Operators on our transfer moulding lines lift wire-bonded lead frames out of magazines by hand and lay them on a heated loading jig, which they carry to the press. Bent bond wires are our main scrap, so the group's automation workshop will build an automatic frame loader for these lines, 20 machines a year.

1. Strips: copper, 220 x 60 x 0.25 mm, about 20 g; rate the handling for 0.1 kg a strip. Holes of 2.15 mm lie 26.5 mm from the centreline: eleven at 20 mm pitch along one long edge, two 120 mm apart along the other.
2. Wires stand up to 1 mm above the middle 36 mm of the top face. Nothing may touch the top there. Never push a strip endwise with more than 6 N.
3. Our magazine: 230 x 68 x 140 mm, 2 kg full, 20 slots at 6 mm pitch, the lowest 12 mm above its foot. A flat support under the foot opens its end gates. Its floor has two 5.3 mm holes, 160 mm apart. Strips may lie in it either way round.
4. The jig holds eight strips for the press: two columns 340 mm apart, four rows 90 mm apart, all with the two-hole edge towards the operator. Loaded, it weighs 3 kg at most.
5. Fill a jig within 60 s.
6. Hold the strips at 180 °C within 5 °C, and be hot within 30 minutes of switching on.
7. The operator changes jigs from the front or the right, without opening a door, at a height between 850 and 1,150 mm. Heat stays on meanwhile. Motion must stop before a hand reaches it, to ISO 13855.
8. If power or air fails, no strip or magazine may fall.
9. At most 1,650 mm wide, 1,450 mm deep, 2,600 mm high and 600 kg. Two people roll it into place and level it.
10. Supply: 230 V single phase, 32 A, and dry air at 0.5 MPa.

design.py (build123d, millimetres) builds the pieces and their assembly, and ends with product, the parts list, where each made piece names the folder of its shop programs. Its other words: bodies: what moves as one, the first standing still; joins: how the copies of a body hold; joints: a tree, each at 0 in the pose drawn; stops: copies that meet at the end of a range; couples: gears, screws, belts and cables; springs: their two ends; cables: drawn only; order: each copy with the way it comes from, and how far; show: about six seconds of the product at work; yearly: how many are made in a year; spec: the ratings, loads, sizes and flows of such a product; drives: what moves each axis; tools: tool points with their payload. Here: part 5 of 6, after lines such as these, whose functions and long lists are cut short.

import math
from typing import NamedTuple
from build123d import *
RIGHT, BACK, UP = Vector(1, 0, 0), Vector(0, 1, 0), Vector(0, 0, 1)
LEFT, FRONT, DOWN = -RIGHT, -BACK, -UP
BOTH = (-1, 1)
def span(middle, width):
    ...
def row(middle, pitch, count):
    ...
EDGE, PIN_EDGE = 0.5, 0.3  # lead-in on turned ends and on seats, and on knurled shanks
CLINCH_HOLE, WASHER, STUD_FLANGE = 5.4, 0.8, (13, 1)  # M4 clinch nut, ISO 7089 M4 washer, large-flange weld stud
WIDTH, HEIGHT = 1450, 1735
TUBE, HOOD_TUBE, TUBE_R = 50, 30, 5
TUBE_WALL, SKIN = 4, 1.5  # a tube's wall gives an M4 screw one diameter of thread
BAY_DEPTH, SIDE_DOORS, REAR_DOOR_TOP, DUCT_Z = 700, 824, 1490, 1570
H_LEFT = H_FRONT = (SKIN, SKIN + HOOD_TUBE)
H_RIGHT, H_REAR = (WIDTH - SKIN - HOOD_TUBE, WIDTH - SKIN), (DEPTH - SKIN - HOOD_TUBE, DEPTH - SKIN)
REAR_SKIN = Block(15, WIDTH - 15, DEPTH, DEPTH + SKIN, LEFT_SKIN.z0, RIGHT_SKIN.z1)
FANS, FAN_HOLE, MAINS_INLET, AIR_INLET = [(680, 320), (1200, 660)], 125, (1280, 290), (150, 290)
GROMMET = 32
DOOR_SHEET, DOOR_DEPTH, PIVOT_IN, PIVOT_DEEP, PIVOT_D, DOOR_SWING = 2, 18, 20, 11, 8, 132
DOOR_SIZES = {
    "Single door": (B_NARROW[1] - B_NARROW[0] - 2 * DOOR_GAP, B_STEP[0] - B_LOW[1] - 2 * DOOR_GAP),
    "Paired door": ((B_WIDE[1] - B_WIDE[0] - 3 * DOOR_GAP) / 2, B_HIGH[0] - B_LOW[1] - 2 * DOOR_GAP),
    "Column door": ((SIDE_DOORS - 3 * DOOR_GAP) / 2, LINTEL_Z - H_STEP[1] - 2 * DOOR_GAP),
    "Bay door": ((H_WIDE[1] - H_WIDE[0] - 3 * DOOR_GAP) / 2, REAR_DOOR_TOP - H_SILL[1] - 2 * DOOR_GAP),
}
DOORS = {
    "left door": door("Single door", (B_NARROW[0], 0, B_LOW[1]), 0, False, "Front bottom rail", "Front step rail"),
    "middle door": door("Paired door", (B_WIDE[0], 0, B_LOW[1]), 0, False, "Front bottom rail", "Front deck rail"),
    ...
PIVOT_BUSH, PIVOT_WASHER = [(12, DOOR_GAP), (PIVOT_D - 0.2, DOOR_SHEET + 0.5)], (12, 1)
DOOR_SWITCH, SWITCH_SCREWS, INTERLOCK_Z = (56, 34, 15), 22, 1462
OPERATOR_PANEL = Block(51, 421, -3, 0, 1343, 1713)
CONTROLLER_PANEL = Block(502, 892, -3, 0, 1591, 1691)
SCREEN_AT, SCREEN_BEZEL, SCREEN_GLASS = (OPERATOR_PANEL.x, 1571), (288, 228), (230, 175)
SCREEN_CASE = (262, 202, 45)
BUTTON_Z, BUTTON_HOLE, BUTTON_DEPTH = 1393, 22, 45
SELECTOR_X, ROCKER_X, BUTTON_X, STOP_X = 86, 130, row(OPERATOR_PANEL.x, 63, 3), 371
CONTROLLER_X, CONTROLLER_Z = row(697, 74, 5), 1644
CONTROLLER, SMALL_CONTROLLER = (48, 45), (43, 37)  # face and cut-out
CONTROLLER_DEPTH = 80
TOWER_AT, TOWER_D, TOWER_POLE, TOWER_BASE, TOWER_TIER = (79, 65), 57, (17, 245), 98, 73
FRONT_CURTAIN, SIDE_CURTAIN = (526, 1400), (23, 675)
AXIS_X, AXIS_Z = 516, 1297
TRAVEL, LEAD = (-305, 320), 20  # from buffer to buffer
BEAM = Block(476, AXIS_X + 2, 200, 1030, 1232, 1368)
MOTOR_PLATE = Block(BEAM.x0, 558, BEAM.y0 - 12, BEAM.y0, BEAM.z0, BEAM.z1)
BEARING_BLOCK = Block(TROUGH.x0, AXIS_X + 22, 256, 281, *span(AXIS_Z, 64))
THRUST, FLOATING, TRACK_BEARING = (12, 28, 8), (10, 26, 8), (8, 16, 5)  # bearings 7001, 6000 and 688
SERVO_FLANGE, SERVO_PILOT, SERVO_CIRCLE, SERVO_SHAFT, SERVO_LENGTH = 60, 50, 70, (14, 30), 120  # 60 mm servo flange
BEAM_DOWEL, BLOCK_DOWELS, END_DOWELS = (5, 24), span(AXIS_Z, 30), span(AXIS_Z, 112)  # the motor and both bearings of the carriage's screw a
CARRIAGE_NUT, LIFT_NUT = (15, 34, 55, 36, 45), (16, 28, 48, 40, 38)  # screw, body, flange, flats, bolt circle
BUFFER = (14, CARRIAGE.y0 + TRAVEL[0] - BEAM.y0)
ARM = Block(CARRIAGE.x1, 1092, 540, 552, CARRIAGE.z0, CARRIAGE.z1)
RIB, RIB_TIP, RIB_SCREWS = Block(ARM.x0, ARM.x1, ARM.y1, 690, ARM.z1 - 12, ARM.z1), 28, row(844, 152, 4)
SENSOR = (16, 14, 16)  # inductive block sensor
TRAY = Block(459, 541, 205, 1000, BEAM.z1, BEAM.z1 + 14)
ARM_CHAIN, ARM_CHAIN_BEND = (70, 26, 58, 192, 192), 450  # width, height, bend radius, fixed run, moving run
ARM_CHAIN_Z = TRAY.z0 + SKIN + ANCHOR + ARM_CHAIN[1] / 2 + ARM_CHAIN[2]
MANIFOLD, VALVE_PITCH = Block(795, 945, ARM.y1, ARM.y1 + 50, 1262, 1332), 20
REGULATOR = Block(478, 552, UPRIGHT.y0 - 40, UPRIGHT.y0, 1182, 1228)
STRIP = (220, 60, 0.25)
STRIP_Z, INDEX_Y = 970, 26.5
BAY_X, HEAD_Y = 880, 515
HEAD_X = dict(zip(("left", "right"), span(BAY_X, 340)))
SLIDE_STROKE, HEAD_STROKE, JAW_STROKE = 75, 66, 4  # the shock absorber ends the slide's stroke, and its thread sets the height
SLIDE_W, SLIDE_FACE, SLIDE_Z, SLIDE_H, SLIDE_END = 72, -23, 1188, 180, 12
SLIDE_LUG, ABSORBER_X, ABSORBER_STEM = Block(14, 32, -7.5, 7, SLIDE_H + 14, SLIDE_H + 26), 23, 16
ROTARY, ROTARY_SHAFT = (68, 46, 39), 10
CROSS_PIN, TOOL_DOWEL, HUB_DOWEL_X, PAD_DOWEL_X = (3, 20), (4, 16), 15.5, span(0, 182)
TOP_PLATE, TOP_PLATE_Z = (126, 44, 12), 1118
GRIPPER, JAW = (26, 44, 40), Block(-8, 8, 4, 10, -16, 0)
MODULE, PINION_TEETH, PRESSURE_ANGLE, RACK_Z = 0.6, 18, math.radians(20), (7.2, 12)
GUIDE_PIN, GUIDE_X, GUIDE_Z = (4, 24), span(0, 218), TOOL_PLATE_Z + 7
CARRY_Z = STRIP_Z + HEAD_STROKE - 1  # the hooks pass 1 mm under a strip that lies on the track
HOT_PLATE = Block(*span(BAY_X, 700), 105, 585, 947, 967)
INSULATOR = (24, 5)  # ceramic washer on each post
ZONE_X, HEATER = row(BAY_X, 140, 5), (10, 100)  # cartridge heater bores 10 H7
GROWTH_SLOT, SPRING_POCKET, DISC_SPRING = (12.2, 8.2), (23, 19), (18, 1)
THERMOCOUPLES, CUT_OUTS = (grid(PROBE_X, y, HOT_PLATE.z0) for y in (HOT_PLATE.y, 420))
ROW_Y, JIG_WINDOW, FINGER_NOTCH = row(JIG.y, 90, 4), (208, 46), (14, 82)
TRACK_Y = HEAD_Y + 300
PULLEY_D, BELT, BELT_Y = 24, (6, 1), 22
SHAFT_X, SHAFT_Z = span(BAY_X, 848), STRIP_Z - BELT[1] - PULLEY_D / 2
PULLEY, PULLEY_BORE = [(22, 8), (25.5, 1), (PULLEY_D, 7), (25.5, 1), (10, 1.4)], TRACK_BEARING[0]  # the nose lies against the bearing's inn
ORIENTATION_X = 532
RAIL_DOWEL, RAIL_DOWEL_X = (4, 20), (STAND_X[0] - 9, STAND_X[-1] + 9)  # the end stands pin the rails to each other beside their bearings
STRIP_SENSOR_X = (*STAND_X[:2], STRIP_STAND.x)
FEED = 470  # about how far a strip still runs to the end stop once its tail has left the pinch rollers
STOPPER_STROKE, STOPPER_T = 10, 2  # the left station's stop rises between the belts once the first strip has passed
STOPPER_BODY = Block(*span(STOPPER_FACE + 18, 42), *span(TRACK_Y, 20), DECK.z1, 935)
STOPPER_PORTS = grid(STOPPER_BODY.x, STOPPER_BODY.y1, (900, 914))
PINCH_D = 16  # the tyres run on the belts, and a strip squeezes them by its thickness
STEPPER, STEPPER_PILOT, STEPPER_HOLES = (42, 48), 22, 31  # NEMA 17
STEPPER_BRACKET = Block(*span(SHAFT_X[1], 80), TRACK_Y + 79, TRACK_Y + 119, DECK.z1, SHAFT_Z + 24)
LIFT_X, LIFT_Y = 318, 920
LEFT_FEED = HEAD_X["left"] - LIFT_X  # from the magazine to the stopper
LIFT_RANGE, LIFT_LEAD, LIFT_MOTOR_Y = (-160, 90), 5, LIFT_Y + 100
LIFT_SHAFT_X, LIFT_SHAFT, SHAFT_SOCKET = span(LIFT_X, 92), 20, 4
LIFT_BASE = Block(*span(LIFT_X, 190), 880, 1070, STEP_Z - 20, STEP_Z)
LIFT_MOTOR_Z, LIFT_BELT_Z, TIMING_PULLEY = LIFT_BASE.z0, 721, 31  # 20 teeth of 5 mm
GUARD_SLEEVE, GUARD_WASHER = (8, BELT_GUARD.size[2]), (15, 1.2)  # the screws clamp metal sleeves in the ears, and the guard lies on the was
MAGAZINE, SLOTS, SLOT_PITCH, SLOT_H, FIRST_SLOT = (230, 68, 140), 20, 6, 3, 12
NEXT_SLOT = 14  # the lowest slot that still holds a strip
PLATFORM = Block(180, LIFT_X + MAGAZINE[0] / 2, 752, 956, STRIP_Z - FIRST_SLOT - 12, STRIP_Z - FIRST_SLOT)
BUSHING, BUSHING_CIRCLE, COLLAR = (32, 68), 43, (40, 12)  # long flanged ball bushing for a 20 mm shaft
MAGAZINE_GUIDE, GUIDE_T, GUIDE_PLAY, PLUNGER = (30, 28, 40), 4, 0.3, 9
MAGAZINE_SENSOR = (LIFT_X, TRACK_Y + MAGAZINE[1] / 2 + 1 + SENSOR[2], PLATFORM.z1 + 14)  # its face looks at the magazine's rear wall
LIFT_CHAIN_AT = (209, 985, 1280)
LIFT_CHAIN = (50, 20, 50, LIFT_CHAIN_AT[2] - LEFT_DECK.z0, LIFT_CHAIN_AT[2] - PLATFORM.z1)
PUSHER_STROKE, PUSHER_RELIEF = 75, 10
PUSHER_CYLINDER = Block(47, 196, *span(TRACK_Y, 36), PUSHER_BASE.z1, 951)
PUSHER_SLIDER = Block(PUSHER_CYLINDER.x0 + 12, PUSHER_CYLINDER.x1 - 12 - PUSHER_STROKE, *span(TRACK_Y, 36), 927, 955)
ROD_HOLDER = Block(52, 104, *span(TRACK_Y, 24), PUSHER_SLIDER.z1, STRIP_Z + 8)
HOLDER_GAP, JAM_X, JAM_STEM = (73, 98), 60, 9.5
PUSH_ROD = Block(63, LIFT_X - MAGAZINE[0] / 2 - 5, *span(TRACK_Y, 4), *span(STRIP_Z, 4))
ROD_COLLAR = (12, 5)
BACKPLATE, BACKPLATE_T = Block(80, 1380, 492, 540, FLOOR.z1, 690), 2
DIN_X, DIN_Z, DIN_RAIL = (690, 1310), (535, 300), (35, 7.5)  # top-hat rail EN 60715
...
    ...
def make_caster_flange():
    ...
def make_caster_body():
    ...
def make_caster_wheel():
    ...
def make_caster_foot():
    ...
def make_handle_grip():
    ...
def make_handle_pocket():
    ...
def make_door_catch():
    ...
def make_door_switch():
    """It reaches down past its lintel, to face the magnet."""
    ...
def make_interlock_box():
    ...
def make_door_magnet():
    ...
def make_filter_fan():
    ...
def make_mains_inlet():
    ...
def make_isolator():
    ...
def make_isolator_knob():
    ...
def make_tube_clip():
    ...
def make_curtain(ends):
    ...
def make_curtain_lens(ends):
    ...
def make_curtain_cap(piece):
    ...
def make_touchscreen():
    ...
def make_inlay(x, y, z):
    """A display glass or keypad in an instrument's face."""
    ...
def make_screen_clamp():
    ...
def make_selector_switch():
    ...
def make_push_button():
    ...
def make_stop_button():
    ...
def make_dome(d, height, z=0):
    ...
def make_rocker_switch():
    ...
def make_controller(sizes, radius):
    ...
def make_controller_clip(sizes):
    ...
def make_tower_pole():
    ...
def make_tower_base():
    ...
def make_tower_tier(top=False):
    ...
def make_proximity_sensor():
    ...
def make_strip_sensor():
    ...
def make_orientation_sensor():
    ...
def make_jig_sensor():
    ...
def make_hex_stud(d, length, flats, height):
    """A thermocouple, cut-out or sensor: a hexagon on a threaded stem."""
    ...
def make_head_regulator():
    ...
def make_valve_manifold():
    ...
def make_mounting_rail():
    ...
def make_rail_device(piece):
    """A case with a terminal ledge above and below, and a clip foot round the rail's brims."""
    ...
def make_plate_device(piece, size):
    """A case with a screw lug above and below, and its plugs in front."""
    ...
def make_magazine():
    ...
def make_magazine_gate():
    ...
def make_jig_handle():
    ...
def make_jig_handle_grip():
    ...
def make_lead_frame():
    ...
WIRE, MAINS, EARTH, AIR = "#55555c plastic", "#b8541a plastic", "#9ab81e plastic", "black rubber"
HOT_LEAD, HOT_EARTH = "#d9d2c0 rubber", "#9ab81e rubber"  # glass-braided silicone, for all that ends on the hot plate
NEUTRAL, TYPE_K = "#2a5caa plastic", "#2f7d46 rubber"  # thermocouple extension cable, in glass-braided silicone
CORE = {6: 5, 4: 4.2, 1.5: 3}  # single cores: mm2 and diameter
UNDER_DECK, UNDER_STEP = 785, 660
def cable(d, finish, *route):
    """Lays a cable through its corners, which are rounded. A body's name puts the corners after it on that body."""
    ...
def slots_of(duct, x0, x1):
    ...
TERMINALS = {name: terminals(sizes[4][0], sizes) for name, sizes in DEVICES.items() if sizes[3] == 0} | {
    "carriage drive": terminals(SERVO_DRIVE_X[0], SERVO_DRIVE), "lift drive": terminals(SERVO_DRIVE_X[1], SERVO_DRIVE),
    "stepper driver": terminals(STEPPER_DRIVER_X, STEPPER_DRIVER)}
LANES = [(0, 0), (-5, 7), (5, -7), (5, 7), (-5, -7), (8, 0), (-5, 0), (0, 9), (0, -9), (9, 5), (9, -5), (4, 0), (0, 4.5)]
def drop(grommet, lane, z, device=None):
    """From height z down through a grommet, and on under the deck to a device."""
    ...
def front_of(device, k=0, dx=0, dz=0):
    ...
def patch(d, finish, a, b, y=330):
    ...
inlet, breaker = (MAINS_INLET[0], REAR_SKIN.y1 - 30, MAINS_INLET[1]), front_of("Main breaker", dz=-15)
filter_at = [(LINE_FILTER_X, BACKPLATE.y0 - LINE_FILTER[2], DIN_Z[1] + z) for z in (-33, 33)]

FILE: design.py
drives_at = [[(x, BACKPLATE.y0 - size[2], DIN_Z[0] + s * size[1] / 3) for s in BOTH]
             for x, size in (*((x, SERVO_DRIVE) for x in SERVO_DRIVE_X), (STEPPER_DRIVER_X, STEPPER_DRIVER))]
for k, (size, a, b) in enumerate([
        (6, front_of("Main breaker", dz=15), filter_at[0]), (6, filter_at[1], front_of("Power terminals", dx=25)),
        *((6, front_of("Power terminals", dx=10 * j), front_of("Branch breaker", j, dz=-15)) for j in range(2)),
        (4, front_of("Branch breaker", 0, dz=15), front_of("Contactor", 0, dz=12)), (1.5, front_of("Branch breaker", 1, dz=15), front_of("Contactor", 2, dz=12)),
        (1.5, front_of("Contactor", 2, dz=-12), front_of("Contactor", 1, dz=-12)), (1.5, front_of("Branch breaker", 1, 10, 15), front_of("Power supply", dz=-30)),
        *((1.5, front_of("Contactor", 1, 12 * j - 6, 12), drives_at[j][0]) for j in range(2)),
        *((4, front_of("Contactor", 0, 15 - 6 * j, -12), front_of("Solid state relay", 4 - j, dz=-22)) for j in range(5))]):
    for s, colour in zip(BOTH, (MAINS, NEUTRAL)):
        patch(CORE[size], colour, Vector(a) + UP * 3 * s, Vector(b) + UP * 3 * s, 330 - 6 * (k % 5) + 3 * s)
# 24 V feeds and control lines
for k, name in enumerate(("PLC", "Safety relay", "Signal terminals")):
    for s in BOTH:
        patch(CORE[1.5], WIRE, front_of("Power supply", dx=8 * k - 12, dz=30 + 3 * s), front_of(name, dz=8 + 3 * s), 342 - 4 * k)
for k, (a, b) in enumerate([
        (front_of("PLC", dx=60), front_of("IO module")), (front_of("IO module", dx=30), front_of("Signal terminals", dx=-60)),
        (front_of("Safety relay", dz=-10), drives_at[2][0]), *((front_of("PLC", dx=15 * j - 50, dz=20), drives_at[j][1]) for j in range(3)),
        *((front_of("Safety relay", 0, 12 * j - 12, -25), front_of("Contactor", j, 17, 0)) for j in (1, 2)),
        *((front_of("Safety relay", 0, 24 * j - 12, -10), Vector(drives_at[j][1]) + DOWN * (SERVO_DRIVE[1] / 3 - 10)) for j in range(2)),
        (front_of("Safety relay", 0, -12, 15), front_of("IO module", dx=30, dz=15)),
        (front_of("Safety relay", 0, -12, -25), front_of("Signal terminals", dx=-80)), (front_of("Signal terminals", dx=-40), front_of("Contactor", 0, 17, 0)),
        (front_of("Signal terminals", dx=90), front_of("Brake relay")), (Vector(drives_at[1][1]) + DOWN * (SERVO_DRIVE[1] / 3), front_of("Brake relay", dz=-20)),
        *((front_of("Signal terminals", 0, 20 + 12 * j), front_of("Solid state relay", j)) for j in range(5))]):
    patch(3, WIRE, a, b, 342 - 4 * (k % 4))
for x in (AIR_UNIT_X, DUMP_VALVE_X, PUSHER_VALVE_X, STOPPER_VALVE_X):
    start = (x + 21, BACKPLATE.y0 - 55, AIR_Z + 18) if x == AIR_UNIT_X else (x, BACKPLATE.y0 - VALVE[2], AIR_Z + VALVE[1] / 3)
    patch(4, WIRE, start, front_of("Safety relay", dz=22) if x == DUMP_VALVE_X else front_of("IO module", dx=x / 10 - 40, dz=-20), 320)
for x, z in FANS:
    end = next(TERMINALS["Signal terminals"])
    cable(4, WIRE, (x, REAR_SKIN.y1 - 50, z), (x, 1100, z), (x, 1100, UNDER_DECK - 30), (*end[:2], UNDER_DECK - 30), end)
# Earth: one wire from the inlet, one from each lug and one from each metal-cased mains device, to the earth bar
EARTH_WAYS = {
    "Hot plate-1": [(HOT_PLATE.x1 + 3, 660, HOT_PLATE.z), *drop("zone 4", 5, HOT_PLATE.z), (1168, 290, UNDER_DECK)],
    "Right sill-1": [*drop("track", 5, 915), (1312, 280, UNDER_DECK)],
    "Rear skin-1": [(1400, 1100, 190), (1400, 420, 190)],
}
ways = iter([(x, BACKPLATE.y0 - EARTH_BAR[2], EARTH_BAR_AT[1]) for middle in row(EARTH_BAR_AT[0], EARTH_BAR[1] / 3, 3) for x in row(middle, 8, 6)])
for k, host in enumerate(EARTH_POINTS):
    lug, end = COPIES[hosted(host, "Earth lug")[0]], next(ways)
    start, out = ((lug.place * Pos(0, y, 3)).position for y in (16, 45))
    loop = [(out.X + 40 * (1 if out.X < BAY_X else -1), 90, 300), (out.X, 110, 190)] * (lug.body != "frame")  # slack for a door's swing
    way = [out, *loop, *EARTH_WAYS.get(host, [])]
    x, y, _ = way[-1]
    cable(4, HOT_EARTH if host == "Hot plate-1" else EARTH, lug.body, start, out, "frame", *way[1:], (x, y, 190), (x, 345 + 5 * k, 190), (end[0], 345 + 5 * k, 190), (end[0], 435, end[2]), end)
for k, (size, start) in enumerate([(6, Vector(filter_at[0]) + DOWN * 9), *((4, Vector(drives_at[j][0]) + DOWN * 12) for j in range(2)),
                                   (4, front_of("Power supply", dx=12, dz=-30))]):
    patch(CORE[size], EARTH, start, next(ways), 275 - 6 * k)
end = next(ways)
cable(5, EARTH, Vector(inlet) + DOWN * 15, (inlet[0], 1100, inlet[2] - 15), (1400, 700, end[2]), (1400, 420, end[2]), (end[0], 420, end[2]), end)
# Hot plate
for k, heater in enumerate(HEATERS):
    zone, rear = divmod(k, 2)
    x, y, z = (heater * Pos(0, 0, -8)).position
    end = front_of("Solid state relay", zone, 12 * rear - 6, 22)
    loop = [(x + 22, y - 40, 902), (x + 22, 590, 915)] if rear else [(x - 50, y - 40, 902), (x - 50, y + 30, 896), (x - 22, 540, 896), (x - 22, 590, 915)]
    cable(4, HOT_LEAD, (x, y, z), (x, y - 40, z), *loop, *drop(f"zone {zone}", 1 + 2 * rear, 915), (end[0], 360, UNDER_DECK), (end[0], 360, end[2]), end)
for k, ((x, y, z), end) in enumerate(zip(THERMOCOUPLES, CONTROLLER_X)):
    back, level = CONTROLLER_PANEL.y0 + CONTROLLER_DEPTH, CONTROLLER_Z - 12
    cable(3, TYPE_K, (x, y, z - 12), (x, y, 908), (x, 600, 908), *drop(f"zone {k}", 2, 908), *drop("bay post", 8 + k, level)[::-1],
          (1370 + 6 * k, back + 60 - 6 * k, level), (end, back + 60 - 6 * k, level), (end, back, level))
tags = [(x + dx, y, z - 12) for x, y, z in CUT_OUTS for dx in (-5, 5)]
for a, b in zip(tags[1::2], tags[2::2]):
    cable(3, HOT_LEAD, a, (*a[:2], 915), (*b[:2], 915), b)
for zone, (x, y, z) in ((0, tags[0]), (4, tags[-1])):
    cable(3, HOT_LEAD, (x, y, z), (x, y, 902), (x, 600, 902), *drop(f"zone {zone}", 4, 902, "Signal terminals"))
for place, grommet in zip(JIG_SENSORS, ("motor", "curtain")):
    start, out = ((place * Pos(x, 0, 8)).position for x in (15, 27))
    cable(4, WIRE, start, out, (out.X, out.Y, 910), (out.X, 100, 910), *drop(grommet, 5, 910, "IO module"))
# Motors
for lane, d, y in ((1, 7, MOTOR_PLATE.y0 - 70), (4, 6, MOTOR_PLATE.y0 + 12 - SERVO_LENGTH)):
    cable(d, MAINS if d == 7 else WIRE, (AXIS_X, y, AXIS_Z - 42), (AXIS_X, y, 1205), (480, y + 40, 1150), (480, y + 40, 1000), *drop("motor", lane, 930, "carriage drive"))
for lane, d, z in ((4, 7, LIFT_MOTOR_Z + 70), (3, 6, LIFT_MOTOR_Z + SERVO_LENGTH - 12)):
    cable(d, MAINS if d == 7 else WIRE, (LIFT_X, LIFT_MOTOR_Y + 42, z), (LIFT_X, GROMMETS["lift"][1] + LANES[lane][1], z), *drop("lift", lane, z, "lift drive"))
z, end = LIFT_MOTOR_Z + 64, front_of("Brake relay", dz=20)
cable(4, WIRE, (LIFT_X - 6, LIFT_MOTOR_Y + 42, z), (LIFT_X - 6, 1100, z), *drop("lift", 0, z), (600, 1100, UNDER_STEP), (600, 1100, 720), (600, 380, 720), (end[0], 380, 720), (end[0], 380, end[2]), end)
cable(5, WIRE, (SHAFT_X[1], STEPPER_BRACKET.y0 + STEPPER[1] + 9, SHAFT_Z), *drop("track", 0, SHAFT_Z, "stepper driver"))
# Sensors of the axes and the track
for k, sensor in enumerate(names("Proximity sensor")[:5]):
    x, y, z = COPIES[sensor].place.position
    if k < 3:
        s = 1 if y < BEAM.y else -1
        cable(3, WIRE, (x, y + s * SENSOR[1] / 2, z - 8), (x, y + s * 22, z - 8), (440, y + s * 22, z - 8), (440, 1060, z - 8 - 4 * k), *drop("chain", 5 + k, z - 8 - 4 * k, "PLC"))
    else:
        cable(3, WIRE, (x + SENSOR[1] / 2, y - 8, z), (400, y - 8, z), (400, 1000 + 4 * k, z), (400, 1000 + 4 * k, 850 + 4 * k), (400, 1130, 850 + 4 * k), *drop("lift", k + 2, 850 + 4 * k, "PLC"))
x, y, z = MAGAZINE_SENSOR
cx, cy, cz = LIFT_CHAIN_AT
cable(3, WIRE, "lift", (x, y - 8, z + SENSOR[1] / 2), (x, y - 8, z + 24), (x, 886, z + 24), (cx, 886, z), (cx, cy - LIFT_CHAIN[2], z), (cx, cy - LIFT_CHAIN[2], cz + 21),
      (cx, cy - 21, cz + LIFT_CHAIN[2]), (cx, cy + 21, cz + LIFT_CHAIN[2]), (cx, cy + LIFT_CHAIN[2], cz + 21), "frame", (cx, cy + LIFT_CHAIN[2], 560), (400, 1100, 560), *drop("lift", 0, 0, "IO module")[2:])
for k, x in enumerate(STRIP_SENSOR_X):
    cable(3, WIRE, (x + 21, TRACK_Y, 915), (x + 21, TRACK_Y, 900), (x + 21, 880, 908), *drop("strips", k, 908, "IO module"))
cable(3, WIRE, *((ORIENTATION_X, TRACK_Y - y, z) for y, z in ((40, 979), (65, 979), (65, 912))), *drop("strips", 3, 912, "IO module"))
x, _, _, y, _, _ = STOPPER_BODY  # its reed switches
cable(3, WIRE, (x + 6, y, 916), (x + 6, 870, 916), *drop("strips", 4, 916, "IO module"))
cable(2.5, WIRE, "pusher", (JAM_X, ROD_HOLDER.y0 - 9, STRIP_Z), (JAM_X, TRACK_Y - 60, STRIP_Z), "frame", (90, 690, 930), *drop("pusher", 0, 830, "IO module"))
x, _, y, _, _, z = PUSHER_CYLINDER  # its reed switches: the lift moves only while the rod is out of the magazine
cable(3, WIRE, (x, y + 8, z - 6), (x - 10, y + 8, z - 6), (x - 10, 750, 900), *drop("pusher", 4, 830, "IO module"))
# Light curtains, door switches and instruments
for lane, start, bend in ((0, (1330, H_FRONT[1] - 1, 896), (1330, 70, 896)), (1, (H_RIGHT[0] + 1, 200, 896), (1385, 200, 896))):
    cable(4, WIRE, start, bend, *drop("curtain", lane, 915, "Signal terminals"))
cable(4, WIRE, (1360, H_FRONT[1] - 1, 1535), (1360, 70, 1535), (1360, 70, 1610), *drop("bay post", 5, 1610, "Safety relay"))
cable(4, WIRE, (H_RIGHT[0] + 1, 120, 1535), (1390, 120, 1535), (1390, 120, 1616), *drop("bay post", 6, 1616, "Safety relay"))
for k, x in enumerate(CONTROLLER_X):
    y = CONTROLLER_PANEL.y0 + CONTROLLER_DEPTH
    cable(4, WIRE, (x, y, CONTROLLER_Z), (x, y + 60 - 6 * k, CONTROLLER_Z), (1370 + 6 * k, y + 60 - 6 * k, CONTROLLER_Z), *drop("bay post", k, CONTROLLER_Z, "Signal terminals"))
for k, switch in enumerate(names("Door switch")[:2]):
    x, y, z = (COPIES[switch].place * Pos(24, 0, DOOR_SWITCH[2])).position
    cable(5, WIRE, (x, y, z), (x + 35, y, z), (x + 35, y, 1590 + 6 * k), *drop("door post", 7 + k, 1590 + 6 * k, "Safety relay"))
glands = [(COPIES["Interlock box-1"].place * Pos(x, -21, 12.5)).position for x in (16, 24, 32, 2)]
for k, (switch, end) in enumerate(zip(names("Door switch")[2:], glands)):  # the rear switches' leads run in the roof duct
    x, _, z = COPIES[switch].place.position + UP * (HOOD_TUBE if k else DOOR_SWITCH[1]) / 2
    slot, level = slots_of("Rear roof duct", *span(x, 28))[0], DUCT_Z + 12 - 8 * k
    cable(5, WIRE, (slot, end.Y, z), (slot, end.Y, level), (end.X, end.Y, level), end)
cable(5, WIRE, glands[3], (glands[3].X, glands[3].Y, 1622), *drop("bay post", 7, 1622, "Safety relay"))
BUTTON_Y, ROOF_DUCT_Z = OPERATOR_PANEL.y0 + BUTTON_DEPTH, DUCTS["Left roof duct"].places[0].position.Z
for k, (x, y, z, device) in enumerate(((SCREEN_AT[0], OPERATOR_PANEL.y0 + SCREEN_CASE[2], SCREEN_AT[1], "PLC"),
                                       (*Vector(PANEL_TERMINALS_AT) + (0, PANEL_TERMINALS[2], 40), "IO module"), (STOP_X, BUTTON_Y, BUTTON_Z, "Safety relay"))):
    lane_x = GROMMETS["door post"][0] + LANES[k][0]
    cable(5, WIRE, (x, y, z), (x, 80 + 6 * k, z), (lane_x, 80 + 6 * k, ROOF_DUCT_Z + 6 * k - 4), *drop("door post", k, ROOF_DUCT_Z + 6 * k - 4, device))
for k, (x, y) in enumerate([(ROCKER_X, OPERATOR_PANEL.y0 + 17), *((x, BUTTON_Y) for x in (SELECTOR_X, *BUTTON_X))]):
    for s in BOTH:
        patch(2, WIRE, (x, y, BUTTON_Z + 3.5 * s), Vector(PANEL_TERMINALS_AT) + (8 * s, PANEL_TERMINALS[2] - 8, 14 * k - 36), 60 + 3 * k)
for k, x in enumerate(BUTTON_X):  # the buttons' lamps
    for s in BOTH:
        patch(2, WIRE, (x + 6 * s, BUTTON_Y, BUTTON_Z), Vector(PANEL_TERMINALS_AT) + (8 * s, PANEL_TERMINALS[2] - 8, 14 * k - 1), 75 + 3 * k)
cable(5, WIRE, (*TOWER_AT, HEIGHT + TOWER_POLE[1]), (*TOWER_AT, ROOF_DUCT_Z - 11), *drop("door post", 3, ROOF_DUCT_Z - 11, "IO module"))
x, y, z = Vector(PANEL_TERMINALS_AT) + (0, PANEL_TERMINALS[2], 25)  # the yellow button resets the safety relay
cable(4, WIRE, (x, y, z), (x, 104, z), (GROMMETS["door post"][0] + LANES[4][0], 104, ROOF_DUCT_Z - 4), *drop("door post", 4, ROOF_DUCT_Z - 4, "Safety relay"))
# Air
y = BACKPLATE.y0 - 20
cable(8, AIR, (AIR_INLET[0], REAR_SKIN.y1 - 20, AIR_INLET[1]), (AIR_INLET[0], 900, AIR_INLET[1]), (55, 700, AIR_Z), (55, y, AIR_Z), (AIR_UNIT_X - 25, y, AIR_Z))
cable(8, AIR, (AIR_UNIT_X + 25, y, AIR_Z), (DUMP_VALVE_X - VALVE[0] / 2, y, AIR_Z))
cable(6, AIR, Vector(AIR_TEE_AT) + RIGHT * AIR_TEE[0], (PUSHER_VALVE_X - VALVE[0] / 2, y, AIR_Z))
for k, x in enumerate(span(PUSHER_CYLINDER.x, PUSHER_CYLINDER.size[0] - 12)):
    z, port = PUSHER_CYLINDER.z + 2, PUSHER_VALVE_X + 16 * k - 8
    cable(4, AIR, (x, PUSHER_CYLINDER.y0 - 10, z), (x, 747, z), *drop("pusher", 1 + 2 * k, z), (port, 600, UNDER_STEP), (port, 600, 725), (port, y, 725), (port, y, AIR_Z + VALVE[1] / 2))
cable(6, AIR, (PUSHER_VALVE_X + VALVE[0] / 2, y, AIR_Z), (STOPPER_VALVE_X - VALVE[0] / 2, y, AIR_Z))
for k, (x, face, z) in enumerate(STOPPER_PORTS):
    way, port = drop("strips", 7 + k, z + 6), STOPPER_VALVE_X + 16 * k - 8
    cable(4, AIR, (x, face + 10, z), (x, 885, z), *way, (way[-1][0], 620, UNDER_DECK), (way[-1][0], 620, UNDER_STEP + 20 + 6 * k),
          (port, 620, UNDER_STEP + 20 + 6 * k), (port, 620, 735), (port, y, 735), (port, y, AIR_Z + VALVE[1] / 2))
cable(6, AIR, (REGULATOR.x - 10, REGULATOR.y + 3, REGULATOR.z0 + 4), (REGULATOR.x - 10, REGULATOR.y + 3, 1150), (485, 190, 1100), (485, 190, 1000), *drop("motor", 3, 935),
      (519, 300, UNDER_DECK), (519, 300, 640), *((AIR_TEE_AT[0] + AIR_TEE[1], y, z) for z in (640, AIR_Z + AIR_TEE[2])))
# The arm's air and its multicore run through the cable chain.
low, high = span(ARM_CHAIN_Z, 2 * ARM_CHAIN[2])
for d, finish, x, z, source in (
        (6, AIR, TRAY.x - 20, MANIFOLD.z - 15, [(TRAY.x - 20, 1075, low), (TRAY.x - 20, 1075, 1150), (520, 1010, 1150), (520, 290, 1150),
                                                (REGULATOR.x + 10, REGULATOR.y + 3, 1150), (REGULATOR.x + 10, REGULATOR.y + 3, REGULATOR.z0 + 4)]),
        (7, WIRE, TRAY.x + 20, MANIFOLD.z + 15, drop("chain", 0, low, "IO module"))):
    bend = [(x, ARM_CHAIN_BEND - a, ARM_CHAIN_Z + b) for a, b in ((25, ARM_CHAIN[2]), (ARM_CHAIN[2], 25), (ARM_CHAIN[2], -25), (25, -ARM_CHAIN[2]))]
    cable(d, finish, "carriage", (MANIFOLD.x0 + 12, MANIFOLD.y0 + 16, z), (740, MANIFOLD.y0 + 16, z), (610, 780 - 8 * d, z), (610, 780 - 8 * d, high), (x, 780 - 8 * d, high),
          *bend, "frame", *source)
# Heads
valve_x, duct_y = row(MANIFOLD.x, VALVE_PITCH, 6), DUCTS["Arm duct"].places[0].position.Y

for s, (side, x), (slide_valve, turn_valve, grip_valve) in zip(BOTH, HEAD_X.items(), ((0, 1, 2), (4, 5, 3))):
    def to_valve(valve, k, x, y, level):
        z, port = RIB.z1 + 16 + 5 * level, MANIFOLD.z + 16 - 16 * k
        return [(x, y, z), (x, duct_y, z), (valve_x[valve], duct_y, z), (valve_x[valve], 650 + 8 * k, z), (valve_x[valve], 650 + 8 * k, port), (valve_x[valve], MANIFOLD.y1, port)]

    y, z = ARM.y0 - 5, centre(SLIDE_PORTS)
    cable(3, WIRE, "carriage", (x + s * SLIDE_W / 2, y, z), (x + s * 70, y, z), *to_valve(slide_valve, 2, x + s * 70, y, -1))  # reed switches
    for k in range(2):
        y, z = HEAD_Y + 6 + 8 * k, SLIDE_PORTS[k]
        cable(4, AIR, "carriage", (x + s * (SLIDE_W / 2 + FITTING_LENGTH), y, z), (x + s * 70, y, z), *to_valve(slide_valve, k, x + s * 70, y, k))
        y, z = HEAD_Y + 6 * k - 3, GRIPPER_PORTS[k]
        cable(4, AIR, f"{side} tool", (x + s * (GRIPPER[0] / 2 + FITTING_LENGTH), y, z), (x + s * 74, y, z), (x + s * 74, y, 1142), (x + s * 40, y - 45, 1142),
              f"{side} head", (x + s * 76, y - 125, 1165), (x + s * 52, y - 14, 1222), "carriage", (x + s * 70, y - 8, 1340), *to_valve(grip_valve, k, x + s * 70, y - 8, 2 + k))
    for k, z in enumerate((*ROTARY_PORTS, ROTARY_Z + 20)):
        y, tip = HEAD_Y + (6 * k - 3 if k < 2 else 14), ROTARY[0] / 2 + FITTING_LENGTH * (k < 2)
        cable(4, AIR, f"{side} head", (x - s * tip, y, z), (x - s * 68, y, z), (x - s * 44, y, 1250), "carriage", (x - s * 44, y, 1360 - 3 * k), (x - s * 94, y, 1360 - 3 * k),
              (x - s * 94, y, 1292 + 3 * k), (x - s * 130, y, 1292 + 3 * k), *to_valve(turn_valve, k, x - s * 130, y, 4 + k))


# ================================================================ motion

def joint(name, kind, on, at, axis, limits=None, moves=None, **more):
    return {"name": name, "type": kind, "on": on, "moves": moves or name, "at": list(at), "axis": [round(v) for v in axis], **({"range": list(limits)} if limits else {}), **more}


def drive(name, fixed, moving, rated, peak, speed, **more):
    return {"joint": name, "by": [fixed, moving], "rated": rated, "peak": peak, "speed": speed, **more}


def stop(name, at, *between):
    return {"joint": name, "at": at, "between": list(between)}

JOINTS = [
    joint("carriage", "slide", "frame", (AXIS_X, BEAM.y, AXIS_Z), BACK, TRAVEL),
    joint("carriage screw", "hinge", "frame", (AXIS_X, BEARING_BLOCK.y, AXIS_Z), BACK),
    joint("lift", "slide", "frame", (LIFT_X, LIFT_Y, PLATFORM.z1), UP, LIFT_RANGE),
    joint("lift screw", "hinge", "frame", (LIFT_X, LIFT_Y, LIFT_BASE.z), UP),
    joint("lift rotor", "hinge", "frame", (LIFT_X, LIFT_MOTOR_Y, LIFT_MOTOR_Z), UP),
    joint("pusher", "slide", "frame", (PUSHER_SLIDER.x, TRACK_Y, PUSHER_SLIDER.z), RIGHT, (0, PUSHER_STROKE)),
    joint("push rod", "slide", "pusher", (ROD_HOLDER.x, TRACK_Y, STRIP_Z), LEFT, (0, PUSHER_RELIEF)),
    joint("stopper", "slide", "frame", (STOPPER_BODY.x, TRACK_Y, STOPPER_BODY.z1), UP, (0, STOPPER_STROKE)),
    *(joint(body, "hinge", "frame", at.position, BACK) for body, at in [*SHAFTS.items(), *PINCHES]),
    joint("fed strip", "slide", "frame", COPIES["Lead frame-3"].place.position, RIGHT, (0, FEED), lifts_off=True),
    joint("next strip", "slide", "lift", COPIES["Lead frame-4"].place.position, RIGHT, (0, LEFT_FEED), comes_out=True),
    *(joint(body, "hinge", "frame", (d.place * Pos(PIVOT_IN - DOOR_SIZES[d.piece][0] / 2, PIVOT_DEEP, 0)).position, -Plane(d.place).z_dir, (0, DOOR_SWING), holds_by="hand")
      for body, d in DOORS.items()),
]
# A ball screw gives 2 pi x 0.9 x torque / lead, and the lift's belt passes 0.95 of it; air drives are rated at 0.5 MPa and peak at 0.6.
DRIVES = [
    drive("carriage", "Carriage motor-1", "Carriage motor rotor-1", 359, 1070, 800),
    drive("lift", "Lift motor-1", "Lift motor rotor-1", 690, 2060, 50, brake=True),
    drive("pusher", "Pusher cylinder-1", "Pusher slider-1", 39, 47, 100),
    drive("stopper", "Stopper cylinder-1", "Stopper table-1", 39, 47, 100),
    drive("track drive", "Track motor-1", "Track motor rotor-1", 0.35, 0.45, 900),
]
STOPS = [
    *(stop("carriage", at, "Carriage plate-1", buffer) for at, buffer in zip(TRAVEL, names("Buffer"))),
    stop("lift", LIFT_RANGE[0], "Lift platform-1", "Stop collar-1"), stop("lift", LIFT_RANGE[1], "Ball bushing-1", "Stop collar-3"),
    *(stop("pusher", at, "Pusher slider-1", "Pusher cylinder-1") for at in (0, PUSHER_STROKE)),
    *(stop("stopper", at, "Stopper table-1", "Stopper cylinder-1") for at in (0, STOPPER_STROKE)),
    stop("push rod", 0, "Rod collar-1", "Rod holder-1"), stop("push rod", PUSHER_RELIEF, "Rod collar-2", "Rod holder-1"),
    *(stop(body, 0, nearest(d.piece, d.place), f"Door catch-{k}") for k, (body, d) in enumerate(DOORS.items(), 1)),
]
BELT_FEED, RACK_FEED = (math.pi * d / 360 for d in (PULLEY_D + 2 * BELT[1], MODULE * PINION_TEETH))
COUPLES = [
    {"follows": "carriage screw", "drive": "carriage", "ratio": -360 / LEAD, "between": ["Carriage ball screw-1", "Carriage ball nut-1"], "unit": True},
    {"follows": "lift screw", "drive": "lift", "ratio": -360 / LIFT_LEAD, "between": ["Lift ball screw-1", "Lift ball nut-1"], "unit": True},
    {"follows": "lift rotor", "drive": "lift screw", "between": ["Motor pulley-1", "Screw pulley-1"], "belt": "Lift belt-1"},
    {"follows": "track idler", "drive": "track drive", "between": ["Track pulley-1", "Track pulley-3"], "belt": "Track belt-1"},
]
for k, (side, x) in enumerate(HEAD_X.items(), 1):
    JOINTS += [
        joint(f"{side} head", "slide", "carriage", (x, HEAD_Y, SLIDE_Z + SLIDE_H / 2), DOWN, (0, HEAD_STROKE)),
        joint(f"{side} turn", "hinge", f"{side} head", (x, HEAD_Y, ROTARY_Z), UP if side == "left" else DOWN, (0, 180), f"{side} tool"),
        joint(f"{side} rear jaw", "slide", f"{side} tool", (x, HEAD_Y, TOP_PLATE_Z - GRIPPER[2]), BACK, (0, JAW_STROKE)),
        joint(f"{side} pinion", "hinge", f"{side} tool", (x, HEAD_Y, TOP_PLATE_Z - GRIPPER[2] + RACK_Z[1]), UP),
        joint(f"{side} front jaw", "slide", f"{side} tool", (x, HEAD_Y, TOP_PLATE_Z - GRIPPER[2]), FRONT, (0, JAW_STROKE)),
        joint(f"{side} strip", "slide", f"{side} tool", (x, HEAD_Y, CARRY_Z), DOWN, (0, CARRY_Z - STRIP_Z), after={f"{side} rear jaw": JAW_STROKE},
              comes_out=True, holds_by="load"),  # once the hooks are open, the strip's weight takes it off the pilots and keeps it on the jig
    ]
    DRIVES += [
        drive(f"{side} head", f"Slide body-{k}", f"Slide table-{k}", 104, 124, 250),  # lifting, on the rods' side; it lowers with 154 N
        drive(f"{side} turn", f"Rotary actuator-{k}", f"Rotary shaft-{k}", 0.9, 1.08, 300),
        drive(f"{side} rear jaw", f"Gripper-{k}", f"Rear jaw-{k}", 30, 36, 20),
    ]
    STOPS += [stop(f"{side} head", 0, f"Slide table-{k}", f"Slide body-{k}"), stop(f"{side} head", HEAD_STROKE, f"Shock absorber-{k}", f"Slide body-{k}")]
    STOPS.append(stop(f"{side} strip", CARRY_Z - STRIP_Z, f"Lead frame-{k}", "Loading jig-1"))
    COUPLES += [{"follows": f"{side} pinion", "drive": f"{side} rear jaw", "ratio": 1 / RACK_FEED, "between": [f"Gripper pinion-{k}", f"Rear jaw-{k}"]},
                {"follows": f"{side} front jaw", "drive": f"{side} pinion", "ratio": RACK_FEED, "between": [f"Front jaw-{k}", f"Gripper pinion-{k}"]}]


def heads(**moves):
    return {f"{side} {name.replace('_', ' ')}": value for side in HEAD_X for name, value in moves.items()}


def belts(run):
    return {"track drive": run / BELT_FEED, **{body: -math.degrees(2 * run / PINCH_D) for body, _ in PINCHES}}


def second_strip(run):
    return {"next strip": run, **belts(FEED + run)}


PUSHER_GAP = LIFT_X - STRIP[0] / 2 - PUSH_ROD.x1
SHOW = [
    {"move": {"carriage": ROW_Y[1] - HEAD_Y, **heads(turn=180), "lift": -NEXT_SLOT * SLOT_PITCH, **belts(FEED), "fed strip": FEED}, "seconds": 2.4},
    {"move": {"carriage": WORK[0], "pusher": PUSHER_GAP, "stopper": STOPPER_STROKE}, "seconds": 0.4},
    {"move": {**heads(head=CARRY_Z - STRIP_Z), "pusher": PUSHER_STROKE, **second_strip(PUSHER_STROKE - PUSHER_GAP)}, "seconds": 1.3},
    {"move": {**heads(rear_jaw=JAW_STROKE), **second_strip(170)}, "seconds": 0.6},
    {"move": {**heads(head=0, strip=CARRY_Z - STRIP_Z), "pusher": 0, **second_strip(LEFT_FEED)}, "seconds": 1.3},
]


def copies(piece, part):
    pins = {f.copy: UPSIDE_DOWN for f in FIXINGS if f.pin}
    return [COPIES[name].place * pins.get(name, Location()) * part for name in names(piece)]


if __name__ == "__main__":
    assembly = Compound(children=[
        *copies("Pane stud", make_ring([(4, 15)])),  # Pane stud
        *copies("Weld stud", make_ring([STUD_FLANGE, (4, 11)])),  # Weld stud
        *copies("Washer", make_ring([(9, WASHER)], 4.3)),  # Washer
        *copies("Locking nut", make_nut(4, 7, 3.2, insert=1.8)),  # Locking nut
        *copies("Clinch nut", make_ring([(CLINCH_HOLE, 0.9), (7.9, 2)], 4, -0.9)),  # Clinch nut
        *copies("Front bottom rail", make_front_bottom_rail()),  # Front bottom rail
        *copies("Left base post", make_left_base_post()),  # Left base post
        *copies("Right base post", make_right_base_post()),  # Right base post
        *copies("Side bottom rail", make_side_bottom_rail()),  # Side bottom rail
        *copies("Rear bottom rail", make_rear_bottom_rail()),  # Rear bottom rail
        *copies("Middle base post", make_middle_base_post()),  # Middle base post
        *copies("Cross rail", make_cross_rail()),  # Cross rail
        *copies("Floor bearer", make_floor_bearer()),  # Floor bearer
        *copies("Front step rail", make_front_step_rail()),  # Front step rail
        *copies("Rear step rail", make_rear_step_rail()),  # Rear step rail
        *copies("Left top rail", make_left_top_rail()),  # Left top rail
        *copies("Front deck rail", make_front_deck_rail()),  # Front deck rail
        *copies("Rear deck rail", make_rear_deck_rail()),  # Rear deck rail
        *copies("Right top rail", make_right_top_rail()),  # Right top rail
        *copies("Deck bearer", make_deck_bearer()),  # Deck bearer
        *copies("Left sill", make_left_sill()),  # Left sill
        *copies("Tall post", make_tall_post()),  # Tall post
        *copies("Window sill", make_window_sill()),  # Window sill
        *copies("Column rear sill", make_column_rear_sill()),  # Column rear sill
        *copies("Column rear lintel", make_column_rear_lintel()),  # Column rear lintel
        *copies("Wide post", make_wide_post()),  # Wide post
        *copies("Bay rear sill", make_bay_rear_sill()),  # Bay rear sill
        *copies("Right sill", make_right_sill()),  # Right sill
        *copies("Bay post", make_bay_post()),  # Bay post
        *copies("Door post", make_door_post()),  # Door post
        *copies("Bay rear lintel", make_bay_rear_lintel()),  # Bay rear lintel
        *copies("Duct rail", make_duct_rail()),  # Duct rail
        *copies("Left lintel", make_left_lintel()),  # Left lintel
        *copies("Right lintel", make_right_lintel()),  # Right lintel
        *copies("Corner stub", make_corner_stub()),  # Corner stub
        *copies("Front lintel", make_front_lintel()),  # Front lintel
        *copies("Roof rail", make_roof_rail()),  # Roof rail
        *copies("Roof bearer", make_roof_bearer()),  # Roof bearer
        *copies("Corner cap", make_corner_cap()),  # Corner cap
        *copies("Post cap", make_post_cap()),  # Post cap
        *copies("Deck pad", make_deck_pad()),  # Deck pad
        *copies("Caster plate", make_caster_plate()),  # Caster plate
        *copies("Panel strap", make_panel_strap()),  # Panel strap
        *copies("Caster flange", make_caster_flange()),  # Caster flange
        *copies("Caster body", make_caster_body()),  # Caster body
        *copies("Caster wheel", make_caster_wheel()),  # Caster wheel
        *copies("Caster foot", make_caster_foot()),  # Caster foot
        *copies("Lock washer M4", make_lock_washer(4)),  # Lock washer M4
        *copies("Lock washer M5", make_lock_washer(5)),  # Lock washer M5
        *copies("Lock washer M6", make_lock_washer(6)),  # Lock washer M6
        *copies("Lock washer M8", make_lock_washer(8)),  # Lock washer M8
        *copies("Cap screw M8x12", make_cap_screw(8, 12)),  # Cap screw M8x12
        *copies("Cap screw M8x16", make_cap_screw(8, 16)),  # Cap screw M8x16
        *copies("Floor sheet", make_floor_sheet()),  # Floor sheet
        *copies("Button screw M4x8", make_button_screw(4, 8)),  # Button screw M4x8
        *copies("Left skin", make_left_skin()),  # Left skin
        *copies("Right skin", make_right_skin()),  # Right skin
        *copies("Rear skin", make_rear_skin()),  # Rear skin
        *copies("Filter fan", make_filter_fan()),  # Filter fan
        *copies("Mains inlet", make_mains_inlet()),  # Mains inlet
        *copies("Isolator", make_isolator()),  # Isolator
        *copies("Isolator knob", make_isolator_knob()),  # Isolator knob
        *copies("Button screw M4x10", make_button_screw(4, 10)),  # Button screw M4x10
        *copies("Air inlet", make_ring([(16, 20), (22, 6), (15, 12)], 8, -20)),  # Air inlet
        *copies("Air inlet nut", make_nut(16, 19, 5)),  # Air inlet nut
        *copies("Deck", make_deck()),  # Deck
        *copies("Cap screw M10x20", make_cap_screw(10, 20)),  # Cap screw M10x20
        *copies("Left deck", make_left_deck()),  # Left deck
        *copies("Cap screw M10x25", make_cap_screw(10, 25)),  # Cap screw M10x25
        *copies("Grommet", make_ring([(GROMMET + 0.3, 14), (GROMMET + 8, 3)], 26, -14)),  # Grommet
        *copies("Cap screw M4x10", make_cap_screw(4, 10)),  # Cap screw M4x10
        *copies("Hood front", make_hood_front()),  # Hood front
        *copies("Hood rear", make_hood_rear()),  # Hood rear
        *copies("Hood left", make_hood_left()),  # Hood left
        *copies("Hood right", make_hood_right()),  # Hood right
        *copies("Roof", make_roof()),  # Roof
        *copies("Front pane", make_front_pane()),  # Front pane
        *copies("Single door", make_single_door()),  # Single door
        *copies("Paired door", make_paired_door()),  # Paired door
        *copies("Column door", make_column_door()),  # Column door
        *copies("Bay door", make_bay_door()),  # Bay door
        *copies("Pivot bush", make_pivot_bush()),  # Pivot bush
        *copies("Pivot washer", make_ring([PIVOT_WASHER], 4.3)),  # Pivot washer
        *copies("Pivot sleeve", make_pivot_sleeve()),  # Pivot sleeve
        *copies("Cap screw M4x12", make_cap_screw(4, 12)),  # Cap screw M4x12
        *copies("Handle grip", make_handle_grip()),  # Handle grip
        *copies("Handle pocket", make_handle_pocket()),  # Handle pocket
        *copies("Button screw M4x12", make_button_screw(4, 12)),  # Button screw M4x12
        *copies("Door catch", make_door_catch()),  # Door catch
        *copies("Cap screw M3x8", make_cap_screw(3, 8)),  # Cap screw M3x8
        *copies("Column pane", make_column_pane()),  # Column pane
        *copies("Bay pane", make_bay_pane()),  # Bay pane
        *copies("Door switch", make_door_switch()),  # Door switch
        *copies("Interlock box", make_interlock_box()),  # Interlock box
        *copies("Cap screw M4x25", make_cap_screw(4, 25)),  # Cap screw M4x25
        *copies("Door magnet", make_door_magnet()),  # Door magnet
        *copies("Operator panel", make_operator_panel()),  # Operator panel
        *copies("Controller panel", make_controller_panel()),  # Controller panel
        *copies("Touchscreen", make_touchscreen()),  # Touchscreen
        *copies("Touchscreen glass", make_inlay(span(0, SCREEN_GLASS[0]), span(0, SCREEN_GLASS[1]), (3, 4))),  # Touchscreen glass
        *copies("Screen clamp", make_screen_clamp()),  # Screen clamp
        *copies("Selector switch", make_selector_switch()),  # Selector switch
        *copies("Push button", make_push_button()),  # Push button
        *copies("Green lens", make_dome(24, 6, 5)),  # Green lens
        *copies("Red lens", make_dome(24, 6, 5)),  # Red lens
        *copies("Yellow lens", make_dome(24, 6, 5)),  # Yellow lens
        *copies("Stop button", make_stop_button()),  # Stop button
        *copies("Stop mushroom", make_dome(40, 14, 17)),  # Stop mushroom
        *copies("Ring nut", make_ring([(29, 6)], BUTTON_HOLE)),  # Ring nut
        *copies("Rocker switch", make_rocker_switch()),  # Rocker switch
        *copies("Small controller", make_controller(SMALL_CONTROLLER, 6)),  # Small controller
        *copies("Small controller display", make_inlay((-13, 13), (-4, 12), (6, 6.8))),  # Small controller display
        *copies("Small controller keypad", make_inlay((-12, 12), (-14, -9), (6, 7))),  # Small controller keypad
        *copies("Small controller clip", make_controller_clip(SMALL_CONTROLLER)),  # Small controller clip
        *copies("Controller", make_controller(CONTROLLER, 2)),  # Controller
        *copies("Controller display", make_inlay((-2, 20), (2, 20), (6, 6.8))),  # Controller display
        *copies("Controller keypad", make_inlay((-20, 20), (-19, -12), (6, 7))),  # Controller keypad
        *copies("Controller clip", make_controller_clip(CONTROLLER)),  # Controller clip
        *copies("Tower pole", make_tower_pole()),  # Tower pole
        *copies("Tower base", make_tower_base()),  # Tower base
        *copies("Green tier", make_tower_tier()),  # Green tier
        *copies("Amber tier", make_tower_tier()),  # Amber tier
        *copies("Red tier", make_tower_tier(top=True)),  # Red tier
        *copies("Roof grommet", make_ring([(21, 2), (16.3, SKIN), (13, 5)], 7, -2)),  # Roof grommet
        *copies("Front curtain", make_curtain(FRONT_CURTAIN)),  # Front curtain
        *copies("Front curtain lens", make_curtain_lens(FRONT_CURTAIN)),  # Front curtain lens
        *copies("Front curtain cap", make_curtain_cap("Front curtain cap")),  # Front curtain cap
        *copies("Curtain bracket", make_curtain_bracket()),  # Curtain bracket
        *copies("Post filler", make_post_filler()),  # Post filler
        *copies("Corner guard", make_corner_guard()),  # Corner guard
        *copies("Side curtain", make_curtain(SIDE_CURTAIN)),  # Side curtain
        *copies("Side curtain lens", make_curtain_lens(SIDE_CURTAIN)),  # Side curtain lens
        *copies("Side curtain cap", make_curtain_cap("Side curtain cap")),  # Side curtain cap
        *copies("Upright foot", make_upright_foot()),  # Upright foot
        *copies("Upright", make_upright()),  # Upright
        *copies("Beam", make_beam()),  # Beam
        *copies("Cap screw M8x20", make_cap_screw(8, 20)),  # Cap screw M8x20
        *copies("Cap screw M8x30", make_cap_screw(8, 30)),  # Cap screw M8x30
        *copies("Dowel 6x24", make_dowel(6, 24)),  # Dowel 6x24
        *copies("Cap screw M8x35", make_cap_screw(8, 35)),  # Cap screw M8x35
        *copies("Guide rail", make_guide_rail()),  # Guide rail
        *copies("Guide block", make_guide_block()),  # Guide block
        *copies("Cap screw M4x16", make_cap_screw(4, 16)),  # Cap screw M4x16
        *copies("Motor plate", make_motor_plate()),  # Motor plate
        *copies("End plate", make_end_plate()),  # End plate
        *copies("Dowel 5x24", make_dowel(*BEAM_DOWEL)),  # Dowel 5x24
        *copies("Cap screw M6x16", make_cap_screw(6, 16)),  # Cap screw M6x16
        *copies("Buffer", make_ring([(5, 8), BUFFER], z=-8, edge=EDGE)),  # Buffer
        *copies("Bearing block", make_bearing_block()),  # Bearing block
        *copies("Cap screw M6x50", make_cap_screw(6, 50)),  # Cap screw M6x50
        *copies("Lift base", make_lift_base()),  # Lift base
        *copies("Thrust bearing outer", make_bearing_outer(*THRUST)),  # Thrust bearing outer
        *copies("Thrust bearing inner", make_bearing_inner(*THRUST)),  # Thrust bearing inner
        *copies("Floating bearing outer", make_bearing_outer(*FLOATING)),  # Floating bearing outer
        *copies("Floating bearing inner", make_bearing_inner(*FLOATING)),  # Floating bearing inner
        *copies("Bearing cap", make_bearing_cap()),  # Bearing cap
        *copies("Cap screw M3x10", make_cap_screw(3, 10)),  # Cap screw M3x10
        *copies("Lock nut", make_lock_nut()),  # Lock nut
        *copies("Carriage ball screw", make_ball_screw(CARRIAGE_NUT[0], 15, FLOATING_AT["carriage screw"])),  # Carriage ball screw
        *copies("Carriage ball nut", make_ball_nut("Carriage ball nut", CARRIAGE_NUT, 36)),  # Carriage ball nut
        *copies("Nut housing", make_nut_housing()),  # Nut housing
        *copies("Cap screw M5x20", make_cap_screw(5, 20)),  # Cap screw M5x20
        *copies("Carriage motor", make_servo_motor("Carriage motor")),  # Carriage motor
        *copies("Carriage motor rotor", make_servo_rotor()),  # Carriage motor rotor
        *copies("Cap screw M5x16", make_cap_screw(5, 16)),  # Cap screw M5x16
        *copies("Servo coupling", make_coupling("Servo coupling", 32, 35, (14, 10))),  # Servo coupling
        *copies("Motor cover", make_motor_cover()),  # Motor cover
        *copies("Cover spacer", make_cover_spacer()),  # Cover spacer
        *copies("Head regulator", make_head_regulator()),  # Head regulator
        *copies("Carriage plate", make_carriage_plate()),  # Carriage plate
        *copies("Arm plate", make_arm_plate()),  # Arm plate
        *copies("Arm rib", make_arm_rib()),  # Arm rib
        *copies("Dowel 5x20", make_dowel(5, 20)),  # Dowel 5x20
        *copies("Cap screw M5x14", make_cap_screw(5, 14)),  # Cap screw M5x14
        *copies("Sensor dog", make_sensor_dog()),  # Sensor dog
        *copies("Chain tray", make_chain_tray()),  # Chain tray
        *copies("Arm cable chain", make_cable_chain("Arm cable chain", ARM_CHAIN, standing=False)),  # Arm cable chain
        *copies("Arm chain anchor", make_arm_chain_anchor()),  # Arm chain anchor
        *copies("Chain bracket", make_chain_bracket()),  # Chain bracket
        *copies("Valve manifold", make_valve_manifold()),  # Valve manifold
        *copies("Tube clip", make_tube_clip()),  # Tube clip
        *copies("Slide body", make_slide_body()),  # Slide body
        *copies("Slide table", make_slide_table()),  # Slide table
        *copies("Shock absorber", make_ring([(8, ABSORBER_STEM), (14, 5), (8, 12), (11, 30), (6, 9)], z=-ABSORBER_STEM)),  # Shock absorber
        *copies("Rotary actuator", make_rotary_actuator()),  # Rotary actuator
        *copies("Rotary shaft", make_rotary_shaft()),  # Rotary shaft
        *copies("Cap screw M4x40", make_cap_screw(4, 40)),  # Cap screw M4x40
        *copies("Tool hub", make_tool_hub()),  # Tool hub
        *copies("Cross pin", make_dowel(*CROSS_PIN)),  # Cross pin
        *copies("Dowel 4x16", make_dowel(*TOOL_DOWEL)),  # Dowel 4x16
        *copies("Top plate", make_top_plate()),  # Top plate
        *copies("Tool post", make_tool_post()),  # Tool post
        *copies("Tool plate", make_tool_plate()),  # Tool plate
        *copies("Backing pad", make_backing_pad()),  # Backing pad
        *copies("Pilot pin", make_pilot_pin()),  # Pilot pin
        *copies("Gripper", make_gripper()),  # Gripper
        *copies("Rear jaw", make_gripper_jaw("Rear jaw")),  # Rear jaw
        *copies("Front jaw", make_gripper_jaw("Front jaw")),  # Front jaw
        *copies("Gripper pinion", make_gripper_pinion()),  # Gripper pinion
        *copies("Set screw M4x6", make_set_screw(4, 6)),  # Set screw M4x6
        *copies("Cap screw M4x14", make_cap_screw(4, 14)),  # Cap screw M4x14
        *copies("Cap screw M4x20", make_cap_screw(4, 20)),  # Cap screw M4x20
        *copies("Jaw arm", make_jaw_arm()),  # Jaw arm
        *copies("Finger bar", make_finger_bar()),  # Finger bar
        *copies("Finger", make_finger()),  # Finger
        *copies("Guide pin", make_dowel(*GUIDE_PIN)),  # Guide pin
        *copies("Button screw M3x6", make_button_screw(3, 6)),  # Button screw M3x6
        *copies("Air fitting", make_ring([(5, 4), (10, FITTING_LENGTH - 4), (7, 2), (9, 2)], 2, -4)),  # Air fitting
        *copies("Table post", make_table_post()),  # Table post
        *copies("Insulating washer", make_ring([INSULATOR], 8.4)),  # Insulating washer
        *copies("Hot plate", make_hot_plate()),  # Hot plate
        *copies("Disc spring", make_ring([DISC_SPRING], 8.2)),  # Disc spring
        *copies("Cap screw M8x25", make_cap_screw(8, 25)),  # Cap screw M8x25
        *copies("Heater block", make_heater_block()),  # Heater block
        *copies("Cap screw M5x25", make_cap_screw(5, 25)),  # Cap screw M5x25
        *copies("Cartridge heater", make_ring([(6, 8), (HEATER[0] - 0.04, HEATER[1])], z=-8)),  # Cartridge heater
        *copies("Heater tab", make_heater_tab()),  # Heater tab
        *copies("Thermocouple", make_hex_stud(6, 10, 10, 12)),  # Thermocouple
        *copies("Thermal cut-out", make_hex_stud(4, 6, 16, 12)),  # Thermal cut-out
        *copies("Jig locator", make_jig_locator()),  # Jig locator
        *copies("Loading jig", make_loading_jig()),  # Loading jig
        *copies("Jig pin", make_jig_pin()),  # Jig pin
        *copies("Jig handle", make_jig_handle()),  # Jig handle
        *copies("Jig handle grip", make_jig_handle_grip()),  # Jig handle grip
        *copies("Sensor post", make_sensor_post()),  # Sensor post
        *copies("Cap screw M6x30", make_cap_screw(6, 30)),  # Cap screw M6x30
        *copies("Jig sensor", make_jig_sensor()),  # Jig sensor
        *copies("Jig sensor dome", make_dome(29, 14)),  # Jig sensor dome
        *copies("Track stand", make_track_stand()),  # Track stand
        *copies("Strip stand", make_strip_stand()),  # Strip stand
        *copies("Track rail", make_track_rail()),  # Track rail
        *copies("Dowel 4x20", make_dowel(*RAIL_DOWEL)),  # Dowel 4x20
        *copies("Belt bed", make_belt_bed()),  # Belt bed
        *copies("Idler shaft", make_idler_shaft()),  # Idler shaft
        *copies("Drive shaft", make_drive_shaft()),  # Drive shaft
        *copies("Track bearing outer", make_bearing_outer(*TRACK_BEARING)),  # Track bearing outer
        *copies("Track bearing inner", make_bearing_inner(*TRACK_BEARING)),  # Track bearing inner
        *copies("Track pulley", make_track_pulley()),  # Track pulley
        *copies("Track belt", make_belt(SHAFT_X[1] - SHAFT_X[0], PULLEY_D, *BELT)),  # Track belt
        *copies("End stop", make_end_stop()),  # End stop
        *copies("Stopper cylinder", make_stopper_cylinder()),  # Stopper cylinder
        *copies("Stopper table", make_stopper_table()),  # Stopper table
        *copies("Cap screw M4x30", make_cap_screw(4, 30)),  # Cap screw M4x30
        *copies("Stopper blade", make_stopper_blade()),  # Stopper blade
        *copies("Pinch block", make_pinch_block()),  # Pinch block
        *copies("Cap screw M3x16", make_cap_screw(3, 16)),  # Cap screw M3x16
        *copies("Pinch stud", make_ring([(3, 6), (7, 1), (5, 5.1), (7, 1)], z=-6)),  # Pinch stud
        *copies("Pinch roller", make_ring([(PINCH_D, 5)], 5.05, 1.05)),  # Pinch roller
        *copies("Strip sensor", make_strip_sensor()),  # Strip sensor
        *copies("Orientation sensor", make_orientation_sensor()),  # Orientation sensor
        *copies("Stepper bracket", make_stepper_bracket()),  # Stepper bracket
        *copies("Track motor", make_stepper_motor()),  # Track motor
        *copies("Track motor rotor", make_track_motor_rotor()),  # Track motor rotor
        *copies("Track coupling", make_oldham_hub("Track coupling", PULLEY_BORE)),  # Track coupling
        *copies("Coupling disc", make_oldham_disc()),  # Coupling disc
        *copies("Coupling motor hub", make_oldham_hub("Coupling motor hub", 5)),  # Coupling motor hub
        *copies("Cap screw M6x20", make_cap_screw(6, 20)),  # Cap screw M6x20
        *copies("Lift shaft", round_piece("Lift shaft", [(LIFT_SHAFT - 0.02, LIFT_SHAFT_LENGTH)])),  # Lift shaft
        *copies("Lift stay", make_lift_stay()),  # Lift stay
        *copies("Lift top", make_lift_top()),  # Lift top
        *copies("Lift platform", make_lift_platform()),  # Lift platform
        *copies("Cap screw M6x25", make_cap_screw(6, 25)),  # Cap screw M6x25
        *copies("Ball bushing", make_ball_bushing()),  # Ball bushing
        *copies("Stop collar", make_ring([COLLAR], LIFT_SHAFT - 0.02, edge=EDGE)),  # Stop collar
        *copies("Lift ball screw", make_ball_screw(LIFT_NUT[0], 27, FLOATING_AT["lift screw"])),  # Lift ball screw
        *copies("Lift ball nut", make_ball_nut("Lift ball nut", LIFT_NUT, 10)),  # Lift ball nut
        *copies("Lift motor", make_servo_motor("Lift motor")),  # Lift motor
        *copies("Lift motor rotor", make_servo_rotor()),  # Lift motor rotor
        *copies("Tension plate", make_tension_plate()),  # Tension plate
        *copies("Motor pulley", make_timing_pulley(14, flanged=True)),  # Motor pulley
        *copies("Screw pulley", make_timing_pulley(10, flanged=False)),  # Screw pulley
        *copies("Lift belt", make_belt(LIFT_MOTOR_Y - LIFT_Y, TIMING_PULLEY, 9, 2)),  # Lift belt
        *copies("Belt guard", make_belt_guard()),  # Belt guard
        *copies("Guard sleeve", make_ring([GUARD_SLEEVE], 5.3, edge=0.3)),  # Guard sleeve
        *copies("Guard washer", make_ring([GUARD_WASHER], 5.3)),  # Guard washer
        *copies("Cap screw M5x60", make_cap_screw(5, 60)),  # Cap screw M5x60
        *copies("Lift cable chain", make_cable_chain("Lift cable chain", LIFT_CHAIN, standing=True)),  # Lift cable chain
        *copies("Lift chain anchor", make_lift_chain_anchor()),  # Lift chain anchor
        *copies("Sensor bracket", make_sensor_bracket()),  # Sensor bracket
        *copies("Proximity sensor", make_proximity_sensor()),  # Proximity sensor
        *copies("Magazine guide", make_magazine_guide()),  # Magazine guide
        *copies("Ball plunger", make_ring([(1.6, GUIDE_PLAY), (4, PLUNGER)], z=-GUIDE_T - GUIDE_PLAY)),  # Ball plunger
        *copies("Magazine pin", make_magazine_pin()),  # Magazine pin
        *copies("Magazine", make_magazine()),  # Magazine
        *copies("Magazine gate", make_magazine_gate()),  # Magazine gate
        *copies("Shelf stand", make_shelf_stand()),  # Shelf stand
        *copies("Magazine shelf", make_magazine_shelf()),  # Magazine shelf
        *copies("Shelf fence", make_shelf_fence()),  # Shelf fence
        *copies("Button screw M4x6", make_button_screw(4, 6)),  # Button screw M4x6
        *copies("Pusher post", make_pusher_post()),  # Pusher post
        *copies("Pusher base", make_pusher_base()),  # Pusher base
        *copies("Cap screw M6x12", make_cap_screw(6, 12)),  # Cap screw M6x12
        *copies("Pusher cylinder", make_pusher_cylinder()),  # Pusher cylinder
        *copies("Pusher slider", make_pusher_slider()),  # Pusher slider
        *copies("Rod holder", make_rod_holder()),  # Rod holder
        *copies("Cap screw M3x12", make_cap_screw(3, 12)),  # Cap screw M3x12
        *copies("Push rod", make_push_rod()),  # Push rod
        *copies("Relief spring", make_relief_spring()),  # Relief spring
        *copies("Rod collar", make_ring([ROD_COLLAR], 4)),  # Rod collar
        *copies("Jam sensor", make_hex_stud(5, JAM_STEM, 7, 9)),  # Jam sensor
        *copies("Lead frame", make_lead_frame()),  # Lead frame
        *copies("Backplate", make_backplate()),  # Backplate
        *copies("Button screw M5x8", make_button_screw(5, 8)),  # Button screw M5x8
        *copies("Mounting rail", make_mounting_rail()),  # Mounting rail
        *copies("PLC", make_rail_device("PLC")),  # PLC
        *copies("IO module", make_rail_device("IO module")),  # IO module
        *copies("Safety relay", make_rail_device("Safety relay")),  # Safety relay
        *copies("Power supply", make_rail_device("Power supply")),  # Power supply
        *copies("Signal terminals", make_rail_device("Signal terminals")),  # Signal terminals
        *copies("Brake relay", make_rail_device("Brake relay")),  # Brake relay
        *copies("Solid state relay", make_rail_device("Solid state relay")),  # Solid state relay
        *copies("Contactor", make_rail_device("Contactor")),  # Contactor
        *copies("Branch breaker", make_rail_device("Branch breaker")),  # Branch breaker
        *copies("Power terminals", make_rail_device("Power terminals")),  # Power terminals
        *copies("Main breaker", make_rail_device("Main breaker")),  # Main breaker
        *copies("Servo drive", make_plate_device("Servo drive", SERVO_DRIVE)),  # Servo drive
        *copies("Stepper driver", make_plate_device("Stepper driver", STEPPER_DRIVER)),  # Stepper driver
